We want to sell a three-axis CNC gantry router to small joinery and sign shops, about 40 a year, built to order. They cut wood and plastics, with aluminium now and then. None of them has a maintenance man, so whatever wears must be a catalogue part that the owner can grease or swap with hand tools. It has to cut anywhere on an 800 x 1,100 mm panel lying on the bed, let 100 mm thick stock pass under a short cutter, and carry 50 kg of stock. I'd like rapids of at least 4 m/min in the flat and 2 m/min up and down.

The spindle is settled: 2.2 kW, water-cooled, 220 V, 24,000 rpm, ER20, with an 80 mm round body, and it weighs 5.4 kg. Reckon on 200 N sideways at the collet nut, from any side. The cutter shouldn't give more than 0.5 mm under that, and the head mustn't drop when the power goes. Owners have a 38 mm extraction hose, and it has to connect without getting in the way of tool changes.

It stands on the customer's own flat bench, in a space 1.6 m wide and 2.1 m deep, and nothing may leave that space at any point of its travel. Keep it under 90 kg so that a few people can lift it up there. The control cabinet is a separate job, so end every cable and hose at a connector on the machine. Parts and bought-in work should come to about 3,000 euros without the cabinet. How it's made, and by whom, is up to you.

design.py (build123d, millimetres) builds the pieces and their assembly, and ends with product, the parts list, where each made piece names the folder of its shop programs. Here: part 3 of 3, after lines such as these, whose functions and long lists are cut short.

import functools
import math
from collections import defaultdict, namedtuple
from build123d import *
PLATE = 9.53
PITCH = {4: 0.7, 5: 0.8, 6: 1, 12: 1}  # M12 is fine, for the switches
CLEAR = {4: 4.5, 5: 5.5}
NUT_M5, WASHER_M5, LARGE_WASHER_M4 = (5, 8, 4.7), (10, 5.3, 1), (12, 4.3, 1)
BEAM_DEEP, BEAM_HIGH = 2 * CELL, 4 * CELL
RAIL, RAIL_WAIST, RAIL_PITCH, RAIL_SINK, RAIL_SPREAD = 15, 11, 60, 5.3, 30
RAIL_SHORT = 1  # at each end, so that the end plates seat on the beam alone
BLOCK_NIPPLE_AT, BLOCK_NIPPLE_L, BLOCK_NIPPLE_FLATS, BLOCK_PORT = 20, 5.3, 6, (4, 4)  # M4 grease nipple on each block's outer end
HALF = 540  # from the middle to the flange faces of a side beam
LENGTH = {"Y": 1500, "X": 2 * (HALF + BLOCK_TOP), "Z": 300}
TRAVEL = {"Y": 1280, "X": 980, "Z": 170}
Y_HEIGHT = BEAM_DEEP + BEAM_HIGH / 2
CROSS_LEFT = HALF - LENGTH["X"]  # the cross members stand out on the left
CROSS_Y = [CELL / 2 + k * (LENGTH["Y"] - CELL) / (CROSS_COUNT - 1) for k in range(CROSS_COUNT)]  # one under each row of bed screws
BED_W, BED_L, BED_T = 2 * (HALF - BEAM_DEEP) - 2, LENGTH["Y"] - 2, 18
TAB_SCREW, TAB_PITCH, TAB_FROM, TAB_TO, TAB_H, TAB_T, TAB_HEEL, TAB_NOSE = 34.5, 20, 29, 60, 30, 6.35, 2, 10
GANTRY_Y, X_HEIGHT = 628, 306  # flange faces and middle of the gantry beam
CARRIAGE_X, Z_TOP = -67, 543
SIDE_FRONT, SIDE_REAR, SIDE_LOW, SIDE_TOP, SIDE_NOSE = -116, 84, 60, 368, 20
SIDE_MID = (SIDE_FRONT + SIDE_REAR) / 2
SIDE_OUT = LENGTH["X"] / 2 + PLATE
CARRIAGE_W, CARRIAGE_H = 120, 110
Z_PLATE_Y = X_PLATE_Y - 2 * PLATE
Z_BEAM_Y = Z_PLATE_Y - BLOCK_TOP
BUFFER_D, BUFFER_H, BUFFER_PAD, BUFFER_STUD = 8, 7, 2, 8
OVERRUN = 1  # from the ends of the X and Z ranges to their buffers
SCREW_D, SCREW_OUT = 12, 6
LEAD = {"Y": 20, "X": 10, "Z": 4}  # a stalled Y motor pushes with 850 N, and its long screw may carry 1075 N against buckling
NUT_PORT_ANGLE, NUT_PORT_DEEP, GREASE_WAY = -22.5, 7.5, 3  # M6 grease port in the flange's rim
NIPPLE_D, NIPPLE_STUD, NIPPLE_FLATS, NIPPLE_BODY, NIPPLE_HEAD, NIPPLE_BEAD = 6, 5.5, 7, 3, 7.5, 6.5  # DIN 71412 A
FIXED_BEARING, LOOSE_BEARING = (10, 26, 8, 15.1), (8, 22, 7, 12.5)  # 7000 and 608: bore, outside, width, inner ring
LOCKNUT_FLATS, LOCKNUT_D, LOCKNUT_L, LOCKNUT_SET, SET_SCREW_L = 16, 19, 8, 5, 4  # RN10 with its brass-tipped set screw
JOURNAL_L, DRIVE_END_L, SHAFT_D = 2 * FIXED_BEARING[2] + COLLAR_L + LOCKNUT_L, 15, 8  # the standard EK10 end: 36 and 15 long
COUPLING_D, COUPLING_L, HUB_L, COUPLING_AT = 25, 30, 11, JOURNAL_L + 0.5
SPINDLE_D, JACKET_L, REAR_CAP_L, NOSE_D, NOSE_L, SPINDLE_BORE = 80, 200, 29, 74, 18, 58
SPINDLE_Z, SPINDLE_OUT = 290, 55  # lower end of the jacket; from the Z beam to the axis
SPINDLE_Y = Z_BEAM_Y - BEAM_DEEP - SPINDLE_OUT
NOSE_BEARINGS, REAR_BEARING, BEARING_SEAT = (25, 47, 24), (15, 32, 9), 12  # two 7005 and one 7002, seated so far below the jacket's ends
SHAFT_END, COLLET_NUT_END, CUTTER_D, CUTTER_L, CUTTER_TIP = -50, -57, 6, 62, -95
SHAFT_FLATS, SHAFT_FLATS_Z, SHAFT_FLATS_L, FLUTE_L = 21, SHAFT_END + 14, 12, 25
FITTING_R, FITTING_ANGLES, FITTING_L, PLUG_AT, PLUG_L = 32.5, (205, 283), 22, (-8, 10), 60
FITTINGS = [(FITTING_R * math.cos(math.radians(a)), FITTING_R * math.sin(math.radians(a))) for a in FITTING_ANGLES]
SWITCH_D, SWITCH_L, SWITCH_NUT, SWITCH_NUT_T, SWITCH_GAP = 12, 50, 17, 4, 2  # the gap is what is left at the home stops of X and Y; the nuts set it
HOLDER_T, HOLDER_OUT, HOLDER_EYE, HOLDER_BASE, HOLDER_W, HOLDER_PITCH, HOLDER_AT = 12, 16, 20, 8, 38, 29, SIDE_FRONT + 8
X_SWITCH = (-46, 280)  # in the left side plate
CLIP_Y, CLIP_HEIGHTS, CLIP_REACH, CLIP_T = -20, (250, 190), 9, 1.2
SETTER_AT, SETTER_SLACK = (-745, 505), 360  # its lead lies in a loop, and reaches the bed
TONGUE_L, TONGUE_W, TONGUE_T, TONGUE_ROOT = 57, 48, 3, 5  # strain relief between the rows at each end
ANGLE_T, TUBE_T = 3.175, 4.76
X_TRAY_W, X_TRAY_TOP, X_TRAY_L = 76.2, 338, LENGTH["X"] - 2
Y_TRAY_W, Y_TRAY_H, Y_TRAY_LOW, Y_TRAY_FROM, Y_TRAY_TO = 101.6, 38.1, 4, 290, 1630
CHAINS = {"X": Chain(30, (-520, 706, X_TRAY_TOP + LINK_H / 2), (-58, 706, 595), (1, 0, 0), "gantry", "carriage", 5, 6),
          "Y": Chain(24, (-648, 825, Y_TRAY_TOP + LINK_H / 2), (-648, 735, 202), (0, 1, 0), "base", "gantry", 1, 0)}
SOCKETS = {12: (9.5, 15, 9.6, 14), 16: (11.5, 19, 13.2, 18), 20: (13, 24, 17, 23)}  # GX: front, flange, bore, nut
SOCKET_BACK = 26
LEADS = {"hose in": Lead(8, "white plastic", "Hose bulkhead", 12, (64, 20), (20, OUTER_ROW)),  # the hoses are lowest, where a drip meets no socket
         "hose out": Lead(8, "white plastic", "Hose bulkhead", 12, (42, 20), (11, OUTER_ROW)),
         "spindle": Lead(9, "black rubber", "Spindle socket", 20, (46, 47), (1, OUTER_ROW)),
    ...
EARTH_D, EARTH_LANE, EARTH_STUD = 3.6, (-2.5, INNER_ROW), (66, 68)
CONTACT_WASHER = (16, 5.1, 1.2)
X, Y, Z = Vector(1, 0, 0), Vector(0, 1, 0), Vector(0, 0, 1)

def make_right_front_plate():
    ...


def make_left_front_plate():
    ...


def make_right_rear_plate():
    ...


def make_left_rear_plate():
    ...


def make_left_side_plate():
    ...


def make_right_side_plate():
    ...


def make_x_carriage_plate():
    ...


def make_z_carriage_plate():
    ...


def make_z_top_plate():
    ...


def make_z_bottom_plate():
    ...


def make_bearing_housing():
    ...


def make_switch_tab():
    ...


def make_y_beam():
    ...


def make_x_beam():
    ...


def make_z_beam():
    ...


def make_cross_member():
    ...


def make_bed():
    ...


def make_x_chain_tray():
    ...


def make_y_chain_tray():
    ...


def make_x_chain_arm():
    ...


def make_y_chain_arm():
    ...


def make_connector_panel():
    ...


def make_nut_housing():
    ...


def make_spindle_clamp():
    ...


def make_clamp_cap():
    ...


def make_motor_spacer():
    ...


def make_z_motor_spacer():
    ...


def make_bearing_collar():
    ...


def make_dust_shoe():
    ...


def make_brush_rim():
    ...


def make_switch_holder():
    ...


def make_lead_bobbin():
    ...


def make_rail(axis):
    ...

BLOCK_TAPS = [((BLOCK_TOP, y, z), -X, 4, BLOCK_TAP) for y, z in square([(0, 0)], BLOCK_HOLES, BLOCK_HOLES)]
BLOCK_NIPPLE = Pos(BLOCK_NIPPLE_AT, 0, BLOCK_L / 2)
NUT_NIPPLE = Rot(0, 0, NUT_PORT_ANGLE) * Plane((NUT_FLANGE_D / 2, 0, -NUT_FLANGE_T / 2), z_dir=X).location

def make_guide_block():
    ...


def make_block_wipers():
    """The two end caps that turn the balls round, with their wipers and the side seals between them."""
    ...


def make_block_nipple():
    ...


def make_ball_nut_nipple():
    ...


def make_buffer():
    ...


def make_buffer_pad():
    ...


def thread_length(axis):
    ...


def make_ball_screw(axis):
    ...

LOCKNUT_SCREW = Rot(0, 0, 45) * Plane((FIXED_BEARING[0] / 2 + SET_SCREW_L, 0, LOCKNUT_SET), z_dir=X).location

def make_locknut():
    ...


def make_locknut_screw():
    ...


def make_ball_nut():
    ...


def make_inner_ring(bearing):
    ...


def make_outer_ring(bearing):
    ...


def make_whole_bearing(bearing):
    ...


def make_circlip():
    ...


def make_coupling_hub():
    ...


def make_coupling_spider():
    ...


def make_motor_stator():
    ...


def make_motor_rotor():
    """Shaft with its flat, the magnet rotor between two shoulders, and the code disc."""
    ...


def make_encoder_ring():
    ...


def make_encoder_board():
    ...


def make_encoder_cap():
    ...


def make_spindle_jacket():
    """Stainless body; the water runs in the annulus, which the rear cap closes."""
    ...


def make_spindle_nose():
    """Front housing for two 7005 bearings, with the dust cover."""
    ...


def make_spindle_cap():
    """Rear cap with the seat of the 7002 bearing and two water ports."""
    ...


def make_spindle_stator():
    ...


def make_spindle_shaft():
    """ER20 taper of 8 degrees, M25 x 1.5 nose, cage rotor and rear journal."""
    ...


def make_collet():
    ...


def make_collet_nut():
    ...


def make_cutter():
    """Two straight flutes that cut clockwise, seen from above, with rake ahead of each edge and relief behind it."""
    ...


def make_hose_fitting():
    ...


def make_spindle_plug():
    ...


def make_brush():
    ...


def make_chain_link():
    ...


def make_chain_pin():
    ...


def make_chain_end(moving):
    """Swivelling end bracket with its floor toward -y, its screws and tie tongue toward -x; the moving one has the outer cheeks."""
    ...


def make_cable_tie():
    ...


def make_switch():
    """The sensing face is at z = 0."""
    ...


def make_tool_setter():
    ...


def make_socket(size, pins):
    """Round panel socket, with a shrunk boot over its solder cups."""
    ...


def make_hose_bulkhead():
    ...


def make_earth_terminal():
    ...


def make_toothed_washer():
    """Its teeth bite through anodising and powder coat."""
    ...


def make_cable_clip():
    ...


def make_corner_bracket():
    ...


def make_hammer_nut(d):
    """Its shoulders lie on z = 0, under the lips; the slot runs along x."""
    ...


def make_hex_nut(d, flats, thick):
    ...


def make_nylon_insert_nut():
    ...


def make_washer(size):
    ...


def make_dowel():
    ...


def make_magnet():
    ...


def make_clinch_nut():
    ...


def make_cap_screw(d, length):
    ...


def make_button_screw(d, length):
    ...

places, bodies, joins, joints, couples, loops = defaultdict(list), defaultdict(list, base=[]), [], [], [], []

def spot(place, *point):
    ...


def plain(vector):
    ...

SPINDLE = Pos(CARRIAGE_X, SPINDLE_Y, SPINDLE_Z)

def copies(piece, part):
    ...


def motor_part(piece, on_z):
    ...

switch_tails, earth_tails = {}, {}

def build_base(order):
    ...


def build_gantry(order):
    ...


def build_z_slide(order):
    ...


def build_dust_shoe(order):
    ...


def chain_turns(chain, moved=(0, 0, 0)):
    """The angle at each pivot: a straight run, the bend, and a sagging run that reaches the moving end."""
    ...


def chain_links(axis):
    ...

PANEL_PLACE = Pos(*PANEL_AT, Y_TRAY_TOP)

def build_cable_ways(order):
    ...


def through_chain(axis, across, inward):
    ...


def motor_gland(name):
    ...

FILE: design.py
def route(name, lead):
    """The way of one line, from the back of its socket to what it serves."""
    points = [("base", spot(PANEL_PLACE, lead.panel[0], SOCKET_BACK, lead.panel[1]), Y)]
    if name == "tool setter":
        (x, y), low, loop = SETTER_AT, lead.d / 2, 22
        return [*points, ("base", (x - 32, y - 45, 25), (-0.4, 1, -0.4)), ("base", (x - 2 * loop, y + 55, low), Y), ("base", (x - 2 * loop, y + SETTER_SLACK, low), Y),
                ("base", (x - loop, y + SETTER_SLACK + loop, low), X), ("base", (x, y + SETTER_SLACK, low), -Y), ("base", (x, y + 95, low), -Y), ("base", (x, y + 18, 22), -Y)]
    if not lead.chain:  # on the bench, beside the tray and behind the frame
        lane = [n for n, other in LEADS.items() if not other.chain].index(name)
        x, low, end = CROSS_LEFT - Y_TRAY_W - 27 + 7 * lane, lead.d / 2, motor_gland(name)
        y = end[1].Y + 12 * name.startswith("right")
        return [*points, ("base", (x + 6, 520, 24 + 10 * (lane % 2)), (0, 1, -0.2)), ("base", (x, 700, low), Y), ("base", (x, y - 60, low), Y), ("base", (x + 60, y, low), X), ("base", (end[1].X - 45, y, low), X), end]
    across, inward = lead.chain
    points += through_chain("Y", across, inward)
    x, y = CHAINS["Y"].end[0] + across, CHAINS["X"].end[1] - across
    if name in ("X motor", "X encoder"):
        end = motor_gland(name)
        return [*points, ("gantry", (x - 35, end[1].Y + 8, 226), (-1, -0.4, 0.5)), end]
    if name == "X switch":
        return [*points, ("gantry", (x + 22, 570, 208), -Y), ("gantry", (x + 26, 528, 245), Z), ("gantry", (x + 26, 562, X_SWITCH[1]), Y), switch_tails[name]]
    if name == "left switch":
        return [*points, ("gantry", (x + 15, 625, 145), (0.3, -0.2, -1)), switch_tails[name]]
    if name == "right switch":  # through the tube behind the gantry beam, round the right plate and down through its clips
        behind, clip = GANTRY_Y + SIDE_REAR + 12, (SIDE_OUT + CLIP_T + 2, GANTRY_Y + CLIP_Y + CLIP_REACH)
        floor = X_TRAY_TOP - X_TRAY_W + TUBE_T + lead.d / 2
        return [*points, ("gantry", (x + 16, 655, 228), Z), ("gantry", (x + 30, behind - 25, floor + 10), (0.4, 1, 0.3)), ("gantry", (-SIDE_OUT, behind, floor + 15), X),
                *[("gantry", (k * (X_TRAY_L / 2 - 150), behind, floor), X) for k in (-1, 1)], ("gantry", (SIDE_OUT - PLATE, behind, 326), X),
                ("gantry", (SIDE_OUT + 12, behind - 25, 326), -Y), ("gantry", (clip[0] + 7, clip[1] + 15, 300), (0, -0.6, -1)), *[("gantry", (*clip, z + k), -Z) for z in CLIP_HEIGHTS for k in (6, -6)],
                ("gantry", (SIDE_OUT + HOLDER_OUT + 2, clip[1] - 6, 125), -Z), switch_tails[name]]
    points += [*[("gantry", (x, 584, z), Z) for z in (275, 312)], ("gantry", (x, 630, 360), Y), *through_chain("X", across, inward)]
    swing = ("carriage", (CHAINS["X"].end[0] - TONGUE_L - 52 + across, CHAINS["X"].end[1] - 58, 618), (0, -1, 0.7))  # from here free arches take up the Z stroke
    top = SPINDLE_Z + JACKET_L + REAR_CAP_L
    if name.startswith("hose"):
        a, b = FITTINGS[name == "hose in"]
        x, y = CARRIAGE_X + a, SPINDLE_Y + b
        return [*points, swing, ("z slide", (across - 122, y + 48, 716), (0.3, -1, 0)), ("z slide", (across / 2 - 100, y + 8, 660), (0.05, -0.1, -1)), ("z slide", (x, y, top + FITTING_L), -Z)]
    if name == "spindle":
        return [*points, swing, ("z slide", (-128, 495, 682), (0.4, -1, 0)), ("z slide", (-100, 464, 645), (0.45, 0, -1)), ("z slide", (CARRIAGE_X + PLUG_AT[0], SPINDLE_Y + PLUG_AT[1], top + PLUG_L), -Z)]
    if name == "Z switch":  # down beside the chain's arm
        x, tail = CARRIAGE_X - CARRIAGE_W / 2 + 4, switch_tails[name]
        return [*points, ("carriage", (x - 40, y - 45, 560), (0, -0.8, -1)), ("carriage", (x, Z_PLATE_Y - 9, 365), -Z), ("carriage", (x, Z_PLATE_Y - 9, 260), -Z),
                ("carriage", (x, Z_PLATE_Y + 14, tail[1].Z), Y), ("carriage", (x, tail[1].Y + 4, tail[1].Z), Y), ("carriage", ((x + tail[1].X) / 2, tail[1].Y + 20, tail[1].Z), X), tail]
    end = motor_gland(name)
    return [*points, ("carriage", (CHAINS["X"].end[0] - TONGUE_L - 36, y - 10, 635), (0, -0.3, 1)), ("z slide", (CARRIAGE_X - 4, end[1].Y + 42, 732 - 1.5 * across), (0.3, -0.7, -0.7)), end]


def earth_routes():
    """Panel to frame, frame to gantry through the Y chain, gantry to Z slide through the X chain."""
    def wire(start, between, end):
        body, point, heading = earth_tails[end]
        return [earth_tails[start], *between, (body, point, -heading)]

    over = Y_TRAY_LOW + Y_TRAY_H + 2 * EARTH_D  # above the tray's wall
    return [wire("panel", [("base", earth_tails["panel"][1] + Vector(0, 15, -15), Y), ("base", (CROSS_LEFT, CROSS_Y[2] - 70, over), (0.3, 1, 0))], "frame in"),
            wire("frame out", [("base", (CROSS_LEFT, CROSS_Y[2] + 70, over), (-1, 1, 0)), *through_chain("Y", *EARTH_LANE)], "gantry in"),
            wire("gantry out", [("gantry", earth_tails["gantry out"][1] + Vector(-22, 65, 4), Y), *through_chain("X", *EARTH_LANE),
                                ("carriage", Vector(CHAINS["X"].end) + Vector(-TONGUE_L - 62, -58, 10), (0, -1, 0.7)), ("z slide", (-142, 540, 690), (0.4, -1, 0))], "z slide")]


def cables():
    lines = [(lead.d, lead.finish, route(name, lead)) for name, lead in LEADS.items()] + [(EARTH_D, "#5c8a1e plastic", points) for points in earth_routes()]
    return [{"d": d, "finish": finish, "through": [[body, plain(point), plain(Vector(heading).normalized())] for body, point, heading in points]} for d, finish, points in lines]


Y_HOME = math.ceil(TAB_T + 3 - GANTRY_Y - SIDE_FRONT)  # just short of where the switches trip, 2 mm before the side plates meet the tabs
X_HOME = -TRAVEL["X"] / 2 - CARRIAGE_X
# The whole Z stroke brings the collet nut to 5 mm over the bed, for the shortest cutters; the controller shortens it by the cutter's probed length.
# The last 45 mm of X at each end lie over the side beams: they serve for homing and for work that stands 30 mm or more above the bed,
# and are a forbidden zone in the controller below that. The far ends have soft limits; each range is given by itself
RANGES = {"y": [Y_HOME, Y_HOME + TRAVEL["Y"]], "x": [X_HOME, X_HOME + TRAVEL["X"]], "z": [-TRAVEL["Z"], 0]}
STOPS = [("y", TAB_T - GANTRY_Y - SIDE_FRONT, "Left side plate-1", "Switch tab-1"), ("y", LENGTH["Y"] - BUFFER_H - GANTRY_Y - SIDE_REAR, "Left side plate-1", "Buffer pad-1"),
         ("x", X_HOME - OVERRUN, "Buffer pad-3", "Left side plate-1"), ("x", X_HOME + TRAVEL["X"] + OVERRUN, "Buffer pad-4", "Right side plate-1"),
         ("z", -TRAVEL["Z"] - OVERRUN, "Z top plate-1", "Buffer pad-5"), ("z", OVERRUN, "Z bottom plate-1", "Buffer pad-7")]


def show():
    depth, half, radius, front = BEAM_DEEP + BED_T + 1 - SPINDLE_Z - CUTTER_TIP, 110, 150, -60
    ends = [(side * (half + radius * math.sin(math.radians(a))), front - radius + side * radius * math.cos(math.radians(a)), depth) for side in (1, -1) for a in range(0, 181, 10)]
    path, steps = [Vector(p) for p in ((0, 0, 0), (0, front, depth / 2), (0, front, depth), *ends, (0, front, depth), (0, front, depth / 2), (0, 0, 0))], []
    for start, end in zip(path, path[1:]):
        count = math.ceil((end - start).length / 27)
        for k in range(1, count + 1):
            x, y, z = plain(start + (end - start) * (k / count))
            move = {"x": x, "y": y, "z": z, "spindle": 150 * (len(steps) + 1)}
            for axis, moved in (("X", (x, 0, 0)), ("Y", (0, y, 0))):
                move |= {body: round(turn - drawn, 4) for (body, _, drawn), turn in zip(chain_links(axis), chain_turns(CHAINS[axis], moved)) if body != CHAINS[axis].carrier}
            steps.append({"move": move, "seconds": 0.1, "steady": True})
    return steps


# ================================================================ Parts list
def made(name, material, finish):
    return {name: {"folder": name.lower().replace(" ", "_"), "material": material, "finish": finish}}


def unit(bought, *parts):
    """The parts of one bought unit: name, material, finish, grams and any threads."""
    return {name: {"bought": bought, "material": material, "finish": finish, "grams": grams, **({"threads": threads} if threads else {})} for name, material, finish, grams, *threads in parts}


def thread(male, d, pitch, z0, z1):
    return {"male": male, "d": d, "pitch": pitch, "from": [0, 0, z0], "to": [0, 0, z1]}


def port(mouth, d, deep):
    return {"male": False, "d": d, "pitch": PITCH[d], "from": plain(mouth.position), "to": plain(spot(mouth, 0, 0, -deep))}

def parts_list():
    black, pieces = "#1b1b1d paint", {}
    for material, finish, names in (
            ("aluminium 6063-T6", "aluminium", ["Y beam", "X beam", "Z beam", "Cross member", "X chain tray", "Y chain tray"]),
            ("aluminium 6061-T6", "#1b1b1d anodised", ["Left front plate", "Right front plate", "Left rear plate", "Right rear plate", "Left side plate", "Right side plate", "X carriage plate",
                                                       "Z carriage plate", "Z top plate", "Z bottom plate", "Bearing housing", "Nut housing", "Spindle clamp", "Clamp cap"]),
            ("aluminium 6061-T6", "aluminium", ["Motor spacer", "Z motor spacer"]),
            ("free-cutting steel 11SMnPb30", "blackened steel", ["Bearing collar"]),
            ("mild steel S235", black, ["Switch tab", "X chain arm", "Y chain arm", "Connector panel"]),
            ("plywood", "plywood", ["Bed"]), ("PETG", "#38383d plastic", ["Dust shoe", "Lead bobbin"]), ("PETG", "white plastic", ["Brush rim"]), ("PETG", "black plastic", ["Switch holder"])):
        for name in names:
            pieces |= made(name, material, finish)
    for name in places:
        if name.startswith(("Cap screw", "Button screw")):
            pieces[name] = {"bought": ("ISO4762 " if name.startswith("Cap") else "ISO7380 ") + name.split()[-1], "finish": "zinc steel"}
    for name, standard in {"Bed screw": "ISO7380 M5x12", "Nut M4": "ISO10511 M4", "Nut M5": "ISO4032 M5", "Washer M5": "ISO7089 M5", "Clinch nut": "CLINCH M4", "Dowel": "ISO2338 4x16", "Magnet": "MAGNET 8x3",
                           "Bearing 608 inner": "BEARING 608", "Bearing 608 outer": "BEARING 608"}.items():
        pieces[name] = {"bought": standard, **({"finish": "blackened steel"} if name.endswith("outer") else {})}  # an outer ring carries the black seals
    pieces["Circlip"] = {"bought": "shaft circlip DIN 471 8 x 0.8, groove 7.6 x 0.9", "material": "spring steel", "finish": "blackened steel", "grams": 0.2, "flexible": True}
    pieces["Bundle tie"] = {"bought": "nylon cable tie, 4.8 wide, 200 long", "material": "PA6", "finish": "black plastic", "grams": 1.3, "flexible": True}
    pieces |= unit("angular contact ball bearing 7000, 10 x 26 x 8, sealed, of a pair matched for light preload", ("Bearing 7000 inner", "bearing steel", "bright steel", 5), ("Bearing 7000 outer", "bearing steel", "bright steel", 14))
    pieces |= unit("bearing locknut RN10, M10 x 1, with brass-tipped M4 set screw", ("Locknut screw", "steel", "blackened steel", 0.3, thread(True, 4, PITCH[4], 0, -SET_SCREW_L)),
                   ("Locknut", "steel", "blackened steel", 10, thread(False, 10, 1, 0, LOCKNUT_L),
                    {"male": False, "d": 4, "pitch": PITCH[4], "from": plain(LOCKNUT_SCREW.position), "to": plain(spot(LOCKNUT_SCREW, 0, 0, -SET_SCREW_L))}))
    pieces |= unit("insulated ring terminal for an M5 earth screw and 2.5 mm2 wire", ("Earth terminal", "copper", "tin", 0.9))
    pieces |= unit("toothed lock washer DIN 6797 A 5.3", ("Toothed washer", "spring steel", "zinc steel", 0.2))
    pieces |= unit("serrated contact washer NF E 25-511 L, M5, 16 x 1.2", ("Contact washer", "spring steel", "zinc steel", 1.7))
    for axis, length in LENGTH.items():
        rail = length - 2 * RAIL_SHORT
        pieces |= unit(f"profile rail 15, {rail} long", (f"{axis} rail", "bearing steel", "ground steel", round(1.45 * rail)))
        pieces |= unit(f"ball screw and nut 12 x {LEAD[axis]}, C7, thread {thread_length(axis):.0f} long, standard ends: EK10 at the motor, {'plain' if axis == 'Z' else 'EF10'} at the far end",
                       (f"{axis} ball screw", "bearing steel", "bright steel", round(0.8 * length + 36), thread(True, 10, 1, JOURNAL_L - 11, JOURNAL_L)), (f"{axis} ball nut", "bearing steel", "grey steel", 105, port(NUT_NIPPLE, NIPPLE_D, NUT_PORT_DEEP)))
    pieces |= unit("grease nipple M6, DIN 71412 A, straight", ("Ball nut nipple", "zinc steel", "zinc steel", 3.1, thread(True, NIPPLE_D, PITCH[NIPPLE_D], 0, -NIPPLE_STUD)))
    pieces |= unit("stop buffer M4 x 8, steel hexagon with a bonded polyurethane face, 95 Shore A",
                   ("Buffer", "steel", "blackened steel", 2.9, thread(True, 4, PITCH[4], 0, -BUFFER_STUD)), ("Buffer pad", "TPU", "black rubber", 0.1))
    pieces |= unit("large or penny washer ISO7093 M4, 12 x 1, zinc steel", ("Large washer M4", "mild steel", "zinc steel", 0.8))
    pieces |= unit("profile rail carriage 15, standard, 11.4 kN",
                   ("Guide block", "bearing steel", "ground steel", 164, *[{"male": False, "d": d, "pitch": PITCH[d], "from": list(start), "to": plain(Vector(start) + along * deep)} for start, along, d, deep in BLOCK_TAPS]),
                   ("Block wipers", "acetal (POM)", "#1d2a22 plastic", 16, port(BLOCK_NIPPLE, *BLOCK_PORT)), ("Block nipple", "brass", "nickel", 1.3, thread(True, 4, PITCH[4], 0, -BLOCK_PORT[1])))
    pieces |= unit("clamping jaw coupling 25 x 30, bores 8 and 8, 5 N m", ("Coupling hub", "aluminium", "aluminium", 14, {"male": False, "d": 3, "pitch": 0.5, "from": [8, -0.5, HUB_L / 2], "to": [8, -8, HUB_L / 2]}),
                   ("Coupling spider", "TPU", "#c0283c plastic", 3), ("Coupling screw", "steel", "blackened steel", 1, thread(True, 3, 0.5, 0, -10)))
    stepper = [("Motor stator", "laminated steel", black, 1020), ("Motor rotor", "steel", "ground steel", 480), ("Motor bearing", "bearing steel", "bright steel", 12),
               ("Encoder ring", "PA6", "#e8d21c plastic", 26), ("Encoder board", "FR4", "green plastic", 6), ("Encoder cap", "PA6", "black plastic", 28)]
    pieces |= unit("NEMA 23 closed-loop stepper motor, 3 N m, 4.2 A, 1000-line encoder", *stepper)
    # The slide's weight turns the Z screw with 0.06 N m, too near a stepper's detent torque, so this motor has a shorter stack
    pieces |= unit("NEMA 23 closed-loop stepper motor, 2 N m, 4.2 A, 1000-line encoder, spring brake 24 V, 1 N m", *[(motor_part(name, True), *rest) for name, *rest in stepper])
    pieces |= unit("water-cooled spindle motor 80 mm, 2.2 kW, 220 V, 8 A, 400 Hz, 24000 rpm, ER20", ("Spindle jacket", "stainless steel 304", "stainless steel", 1750), ("Spindle nose", "aluminium", black, 250),
                   ("Spindle cap", "aluminium", "aluminium", 400), ("Spindle stator", "laminated steel", "copper", 1350), ("Spindle shaft", "steel", "ground steel", 1300, thread(True, 25, 1.5, SHAFT_END, SHAFT_FLATS_Z)),
                   ("Spindle bearing pair", "bearing steel", "bright steel", 150), ("Spindle rear bearing", "bearing steel", "bright steel", 30), ("Spindle plug", "zinc alloy", "nickel", 55),
                   ("Hose fitting", "brass", "nickel", 12), ("Collet", "spring steel", "ground steel", 38), ("Collet nut", "steel", "blackened steel", 60, thread(False, 25, 1.5, COLLET_NUT_END + 4, COLLET_NUT_END + 19)))
    pieces |= unit("router bit 6 mm, two flutes", ("Cutter", "high-speed steel", "grey steel", 11))
    pieces |= unit("nylon strip brush, 44 mm bristles", ("Brush", "PA6", "#c9a227 plastic", 30))
    for axis, chain in CHAINS.items():
        pieces |= unit(f"cable chain 25 x 50, R63, {chain.links} links, bars that open, with swivelling end brackets", (f"{axis} chain link", "PA6-GF30", "black plastic", 48), (f"{axis} chain pin", "PA6", "#b9c81e plastic", 0.6),
                       (f"{axis} chain fixed end", "PA6-GF30", "black plastic", 28), (f"{axis} chain moving end", "PA6-GF30", "black plastic", 28))
    pieces |= unit("inductive proximity switch M12, flush, 4 mm on steel and aluminium alike (factor 1), NPN, 24 V", ("Inductive switch", "brass", "nickel", 28, thread(True, SWITCH_D, 1, 1.5, SWITCH_L - 8)))
    pieces |= unit("switch nut M12 x 1, 17 across flats", ("Switch nut", "brass", "nickel", 4, thread(False, SWITCH_D, 1, 0, SWITCH_NUT_T)))
    pieces |= unit("tool height setter, 60 high, 24 V, normally closed", ("Tool setter", "aluminium", black, 190))
    signal, power = "GX aviation connector", "circular power connector"
    for name, kind, size, rating in (("Switch socket", signal, 12, "3 pins, 125 V, 5 A"), ("Encoder socket", signal, 12, "6 pins, 125 V, 3 A"), ("Motor socket", signal, 16, "4 pins, 125 V, 5 A"),
                                     ("Z motor socket", signal, 16, "6 pins, 125 V, 5 A"), ("Spindle socket", power, 20, "4 pins, 500 V, 25 A")):
        pieces |= unit(f"{kind}, {size} mm panel socket with boot, {rating}", (name, "zinc alloy", "nickel", size - 4, thread(True, size, 1, 0, SOCKETS[size][0])))
    for size in SOCKETS:
        pieces |= unit(f"panel nut M{size} x 1", (f"Panel nut M{size}", "brass", "nickel", round(size / 11, 1), thread(False, size, 1, 0, 2)))
    pieces |= unit("bulkhead push-in fitting for 8 mm hose, M12 x 1", ("Hose bulkhead", "brass", "nickel", 25, thread(True, 12, 1, 0, 20)))
    pieces |= unit("die-cast corner bracket 20 x 20 x 17", ("Corner bracket", "aluminium A380", "aluminium", 6))
    pieces |= unit("screw-down cable eye for 4 mm cable", ("Cable clip", "PA6", "black plastic", 0.5))
    for d in CLEAR:
        pieces |= unit(f"hammer nut for profile 20, slot 6, M{d}, steel", (f"Hammer nut M{d}", "mild steel", "zinc steel", 1, thread(False, d, PITCH[d], 1.3, -3.1)))
    return pieces


if __name__ == "__main__":
    order = []
    build_base(order)
    build_gantry(order)
    build_z_slide(order)
    build_dust_shoe(order)
    build_cable_ways(order)

    assembly = Compound(children=[
        *copies("Y beam", make_y_beam()),  # Y beam
        *copies("Cross member", make_cross_member()),  # Cross member
        *copies("Bed", make_bed()),  # Bed
        *copies("Left front plate", make_left_front_plate()),  # Left front plate
        *copies("Right front plate", make_right_front_plate()),  # Right front plate
        *copies("Left rear plate", make_left_rear_plate()),  # Left rear plate
        *copies("Right rear plate", make_right_rear_plate()),  # Right rear plate
        *copies("Switch tab", make_switch_tab()),  # Switch tab
        *copies("X beam", make_x_beam()),  # X beam
        *copies("Left side plate", make_left_side_plate()),  # Left side plate
        *copies("Right side plate", make_right_side_plate()),  # Right side plate
        *copies("X carriage plate", make_x_carriage_plate()),  # X carriage plate
        *copies("Z carriage plate", make_z_carriage_plate()),  # Z carriage plate
        *copies("Z beam", make_z_beam()),  # Z beam
        *copies("Z top plate", make_z_top_plate()),  # Z top plate
        *copies("Z bottom plate", make_z_bottom_plate()),  # Z bottom plate
        *copies("Bearing housing", make_bearing_housing()),  # Bearing housing
        *copies("Nut housing", make_nut_housing()),  # Nut housing
        *copies("Bearing collar", make_bearing_collar()),  # Bearing collar
        *copies("Motor spacer", make_motor_spacer()),  # Motor spacer
        *copies("Z motor spacer", make_z_motor_spacer()),  # Z motor spacer
        *copies("Spindle clamp", make_spindle_clamp()),  # Spindle clamp
        *copies("Clamp cap", make_clamp_cap()),  # Clamp cap
        *copies("Dust shoe", make_dust_shoe()),  # Dust shoe
        *copies("Brush rim", make_brush_rim()),  # Brush rim
        *copies("Lead bobbin", make_lead_bobbin()),  # Lead bobbin
        *copies("Switch holder", make_switch_holder()),  # Switch holder
        *copies("X chain tray", make_x_chain_tray()),  # X chain tray
        *copies("Y chain tray", make_y_chain_tray()),  # Y chain tray
        *copies("X chain arm", make_x_chain_arm()),  # X chain arm
        *copies("Y chain arm", make_y_chain_arm()),  # Y chain arm
        *copies("Connector panel", make_connector_panel()),  # Connector panel
        *copies("Guide block", make_guide_block()),  # Guide block
        *copies("Block wipers", make_block_wipers()),  # Block wipers
        *copies("Block nipple", make_block_nipple()),  # Block nipple
        *copies("Ball nut nipple", make_ball_nut_nipple()),  # Ball nut nipple
        *copies("Buffer", make_buffer()),  # Buffer
        *copies("Buffer pad", make_buffer_pad()),  # Buffer pad
        *copies("Circlip", make_circlip()),  # Circlip
        *copies("Coupling hub", make_coupling_hub()),  # Coupling hub
        *copies("Coupling spider", make_coupling_spider()),  # Coupling spider
        *copies("Motor stator", make_motor_stator()),  # Motor stator
        *copies("Motor rotor", make_motor_rotor()),  # Motor rotor
        *copies("Encoder ring", make_encoder_ring()),  # Encoder ring
        *copies("Encoder board", make_encoder_board()),  # Encoder board
        *copies("Encoder cap", make_encoder_cap()),  # Encoder cap
        *copies("Z motor stator", make_motor_stator()),  # Z motor stator
        *copies("Z motor rotor", make_motor_rotor()),  # Z motor rotor
        *copies("Z motor bearing", make_whole_bearing(LOOSE_BEARING)),  # Z motor bearing
        *copies("Z encoder ring", make_encoder_ring()),  # Z encoder ring
        *copies("Z encoder board", make_encoder_board()),  # Z encoder board
        *copies("Z encoder cap", make_encoder_cap()),  # Z encoder cap
        *copies("Spindle jacket", make_spindle_jacket()),  # Spindle jacket
        *copies("Spindle nose", make_spindle_nose()),  # Spindle nose
        *copies("Spindle cap", make_spindle_cap()),  # Spindle cap
        *copies("Spindle shaft", make_spindle_shaft()),  # Spindle shaft
        *copies("Spindle plug", make_spindle_plug()),  # Spindle plug
        *copies("Hose fitting", make_hose_fitting()),  # Hose fitting
        *copies("Collet", make_collet()),  # Collet
        *copies("Collet nut", make_collet_nut()),  # Collet nut
        *copies("Cutter", make_cutter()),  # Cutter
        *copies("Brush", make_brush()),  # Brush
        *copies("Tool setter", make_tool_setter()),  # Tool setter
        *copies("Hose bulkhead", make_hose_bulkhead()),  # Hose bulkhead
        *copies("Cable clip", make_cable_clip()),  # Cable clip
        *copies("Corner bracket", make_corner_bracket()),  # Corner bracket
        *copies("Clinch nut", make_clinch_nut()),  # Clinch nut
        *copies("Spindle stator", make_spindle_stator()),  # Spindle stator
        *copies("Spindle bearing pair", make_whole_bearing(NOSE_BEARINGS)),  # Spindle bearing pair
        *copies("Spindle rear bearing", make_whole_bearing(REAR_BEARING)),  # Spindle rear bearing
        *copies("Motor bearing", make_whole_bearing(LOOSE_BEARING)),  # Motor bearing
        *copies("Coupling screw", make_cap_screw(3, 10)),  # Coupling screw
        *copies("Y rail", make_rail("Y")),  # Y rail
        *copies("Y ball screw", make_ball_screw("Y")),  # Y ball screw
        *copies("Y ball nut", make_ball_nut()),  # Y ball nut
        *copies("X rail", make_rail("X")),  # X rail
        *copies("X ball screw", make_ball_screw("X")),  # X ball screw
        *copies("X ball nut", make_ball_nut()),  # X ball nut
        *copies("Z rail", make_rail("Z")),  # Z rail
        *copies("Z ball screw", make_ball_screw("Z")),  # Z ball screw
        *copies("Z ball nut", make_ball_nut()),  # Z ball nut
        *copies("Bearing 7000 inner", make_inner_ring(FIXED_BEARING)),  # Bearing 7000 inner
        *copies("Bearing 7000 outer", make_outer_ring(FIXED_BEARING)),  # Bearing 7000 outer
        *copies("Bearing 608 inner", make_inner_ring(LOOSE_BEARING)),  # Bearing 608 inner
        *copies("Bearing 608 outer", make_outer_ring(LOOSE_BEARING)),  # Bearing 608 outer
        *copies("X chain link", make_chain_link()),  # X chain link
        *copies("X chain pin", make_chain_pin()),  # X chain pin
        *copies("X chain fixed end", make_chain_end(False)),  # X chain fixed end
        *copies("X chain moving end", make_chain_end(True)),  # X chain moving end
        *copies("Y chain link", make_chain_link()),  # Y chain link
        *copies("Y chain pin", make_chain_pin()),  # Y chain pin
        *copies("Y chain fixed end", make_chain_end(False)),  # Y chain fixed end
        *copies("Y chain moving end", make_chain_end(True)),  # Y chain moving end
        *copies("Inductive switch", make_switch()),  # Inductive switch
        *copies("Switch nut", make_hex_nut(SWITCH_D, SWITCH_NUT, SWITCH_NUT_T)),  # Switch nut
        *copies("Switch socket", make_socket(12, 3)),  # Switch socket
        *copies("Encoder socket", make_socket(12, 6)),  # Encoder socket
        *copies("Motor socket", make_socket(16, 4)),  # Motor socket
        *copies("Z motor socket", make_socket(16, 6)),  # Z motor socket
        *copies("Spindle socket", make_socket(20, 4)),  # Spindle socket
        *copies("Panel nut M12", make_hex_nut(12, SOCKETS[12][3], 2)),  # Panel nut M12
        *copies("Panel nut M16", make_hex_nut(16, SOCKETS[16][3], 2)),  # Panel nut M16
        *copies("Panel nut M20", make_hex_nut(20, SOCKETS[20][3], 2)),  # Panel nut M20
        *copies("Locknut", make_locknut()),  # Locknut
        *copies("Locknut screw", make_locknut_screw()),  # Locknut screw
        *copies("Nut M4", make_nylon_insert_nut()),  # Nut M4
        *copies("Nut M5", make_hex_nut(*NUT_M5)),  # Nut M5
        *copies("Washer M5", make_washer(WASHER_M5)),  # Washer M5
        *copies("Large washer M4", make_washer(LARGE_WASHER_M4)),  # Large washer M4
        *copies("Earth terminal", make_earth_terminal()),  # Earth terminal
        *copies("Toothed washer", make_toothed_washer()),  # Toothed washer
        *copies("Contact washer", make_washer(CONTACT_WASHER)),  # Contact washer
        *copies("Bundle tie", make_cable_tie()),  # Bundle tie
        *copies("Hammer nut M4", make_hammer_nut(4)),  # Hammer nut M4
        *copies("Hammer nut M5", make_hammer_nut(5)),  # Hammer nut M5
        *copies("Dowel", make_dowel()),  # Dowel
        *copies("Magnet", make_magnet()),  # Magnet
        *copies("Bed screw", make_button_screw(5, 12)),  # Bed screw
        *copies("Cap screw M4x8", make_cap_screw(4, 8)),  # Cap screw M4x8
        *copies("Cap screw M4x10", make_cap_screw(4, 10)),  # Cap screw M4x10
        *copies("Cap screw M4x14", make_cap_screw(4, 14)),  # Cap screw M4x14
        *copies("Cap screw M4x16", make_cap_screw(4, 16)),  # Cap screw M4x16
        *copies("Cap screw M4x25", make_cap_screw(4, 25)),  # Cap screw M4x25
        *copies("Cap screw M5x70", make_cap_screw(5, 70)),  # Cap screw M5x70
        *copies("Cap screw M5x80", make_cap_screw(5, 80)),  # Cap screw M5x80
        *copies("Button screw M4x8", make_button_screw(4, 8)),  # Button screw M4x8
        *copies("Button screw M4x10", make_button_screw(4, 10)),  # Button screw M4x10
        *copies("Button screw M4x12", make_button_screw(4, 12)),  # Button screw M4x12
        *copies("Button screw M4x14", make_button_screw(4, 14)),  # Button screw M4x14
        *copies("Button screw M4x16", make_button_screw(4, 16)),  # Button screw M4x16
        *copies("Button screw M4x20", make_button_screw(4, 20)),  # Button screw M4x20
        *copies("Button screw M5x8", make_button_screw(5, 8)),  # Button screw M5x8
        *copies("Button screw M5x10", make_button_screw(5, 10)),  # Button screw M5x10
        *copies("Button screw M5x12", make_button_screw(5, 12)),  # Button screw M5x12
        *copies("Button screw M5x14", make_button_screw(5, 14)),  # Button screw M5x14
        *copies("Button screw M5x16", make_button_screw(5, 16)),  # Button screw M5x16
        *copies("Button screw M5x18", make_button_screw(5, 18)),  # Button screw M5x18
        *copies("Button screw M5x20", make_button_screw(5, 20)),  # Button screw M5x20
        *copies("Button screw M5x30", make_button_screw(5, 30)),  # Button screw M5x30
    ])

    product = {
        "name": "CNC gantry router, 2.2 kW",
        "yearly": 40,
        "pieces": parts_list(),
        "bodies": dict(bodies),
        "joins": joins,
        "joints": [
            {"name": "y", "type": "slide", "on": "base", "moves": "gantry", "at": [HALF + RAIL / 2, GANTRY_Y + SIDE_MID, Y_HEIGHT + RAIL_SPREAD], "axis": [0, 1, 0], "range": RANGES["y"]},
            {"name": "x", "type": "slide", "on": "gantry", "moves": "carriage", "at": [CARRIAGE_X, GANTRY_Y - SCREW_OUT, X_HEIGHT], "axis": [1, 0, 0], "range": RANGES["x"]},
            {"name": "z", "type": "slide", "on": "carriage", "moves": "z slide", "at": [CARRIAGE_X, Z_BEAM_Y + SCREW_OUT, X_HEIGHT], "axis": [0, 0, 1], "range": RANGES["z"]},
            {"name": "spindle", "type": "hinge", "on": "z slide", "moves": "spindle", "at": plain(SPINDLE.position), "axis": [0, 0, -1]},
            *joints],
        "stops": [{"joint": joint, "at": value, "between": pair} for joint, value, *pair in STOPS],
        "couples": couples,
        "loops": loops,
        # A stepper gives a third of its holding torque at 600 rpm (X, Z) and two thirds at 250 (Y); a ball screw passes on nine tenths.
        "drives": [
            {"joint": "y", "by": ["Motor stator-1", "Motor rotor-1"], "rated": 1130, "peak": 1695, "speed": 83},  # the sum of this motor and its twin on the right
            {"joint": "x", "by": ["Motor stator-3", "Motor rotor-3"], "rated": 404, "peak": 1211, "speed": 100},  # at 3 A of 4.2, which keeps its screw from buckling
            {"joint": "z", "by": ["Z motor stator-1", "Z motor rotor-1"], "rated": 940, "peak": 2820, "speed": 40, "brake": True},
            {"joint": "spindle", "by": ["Spindle stator-1", "Spindle shaft-1"], "rated": 0.88, "peak": 1.3, "speed": 144000}],
        "tools": [{"on": "Cutter-1", "at": plain(spot(SPINDLE, 0, 0, CUTTER_TIP)), "payload_kg": 0.3}],  # a heavy cutter; the spindle counts with the Z slide
        # Rails, from the cabinet to the connector panel. The cabinet, which is left out, has a 3 x 4 mm2 mains lead and holds the 32 A breaker, the residual-current
        # breaker and the fuses; its stop button drops the contactor ahead of the first two rails, and the brake's relay with it:
        #   220 V three-phase, 0 to 400 Hz, and earth, from a 10 A inverter that gives 12 A for a minute: 25 A socket, line "spindle", 4 x 1.5 mm2, through both chains
        #   48 V, 12.5 A supply, four closed-loop drivers set to 4.2 A, but X to 3 A, each fused 5 A: GX16, lines "left motor", "right motor", "X motor", "Z motor"
        #   5 V, 0.1 A from each driver, with its A and B inputs: GX12-6, the four "encoder" lines
        #   24 V supply, fused 1 A, and five controller inputs: GX12-3, the four "switch" lines and "tool setter"
        #   24 V, 0.2 A from a relay on the Z driver's brake output: pins 5 and 6 of line "Z motor"
        #   protective earth from the star point: the panel's stud, and the last three lines to frame, gantry and Z slide
        #   220 V, fused 2 A, on a relay that closes with the inverter's run signal: the 80 W coolant pump, which stands in its tank
        #   three more inputs stop feed and spindle: the inverter's fault relay, the drivers' alarms, and a flow switch at the tank's return
        #   coolant from the pump: two bulkheads, "hose in" and "hose out", which are listed as cables
        "cables": cables(),
        # The frame is built on trestles. The right side beam stays slack in its slots, 1 mm inward, until the gantry rests on its dowels.
        # Each bearing plate is tightened last of its axis, with the ball nut run up to it.
        # Screws in metal go in with medium threadlocker, except the earth screws, which their toothed washers lock.
        "order": order,
        "show": show(),
        "carries": [{"on": ["Bed-1"], "newtons": 500}],
        "beside": ["Tool setter-1"],
        "spec": {"grams": 72000,
                 "volts": 220, "watts": 2200,
                 "loads": [{"on": "Collet nut-1", "newtons": 200, "way": plain(along), "at": plain(spot(SPINDLE, 0, 0, COLLET_NUT_END))} for along in (X, Y)]},
    }
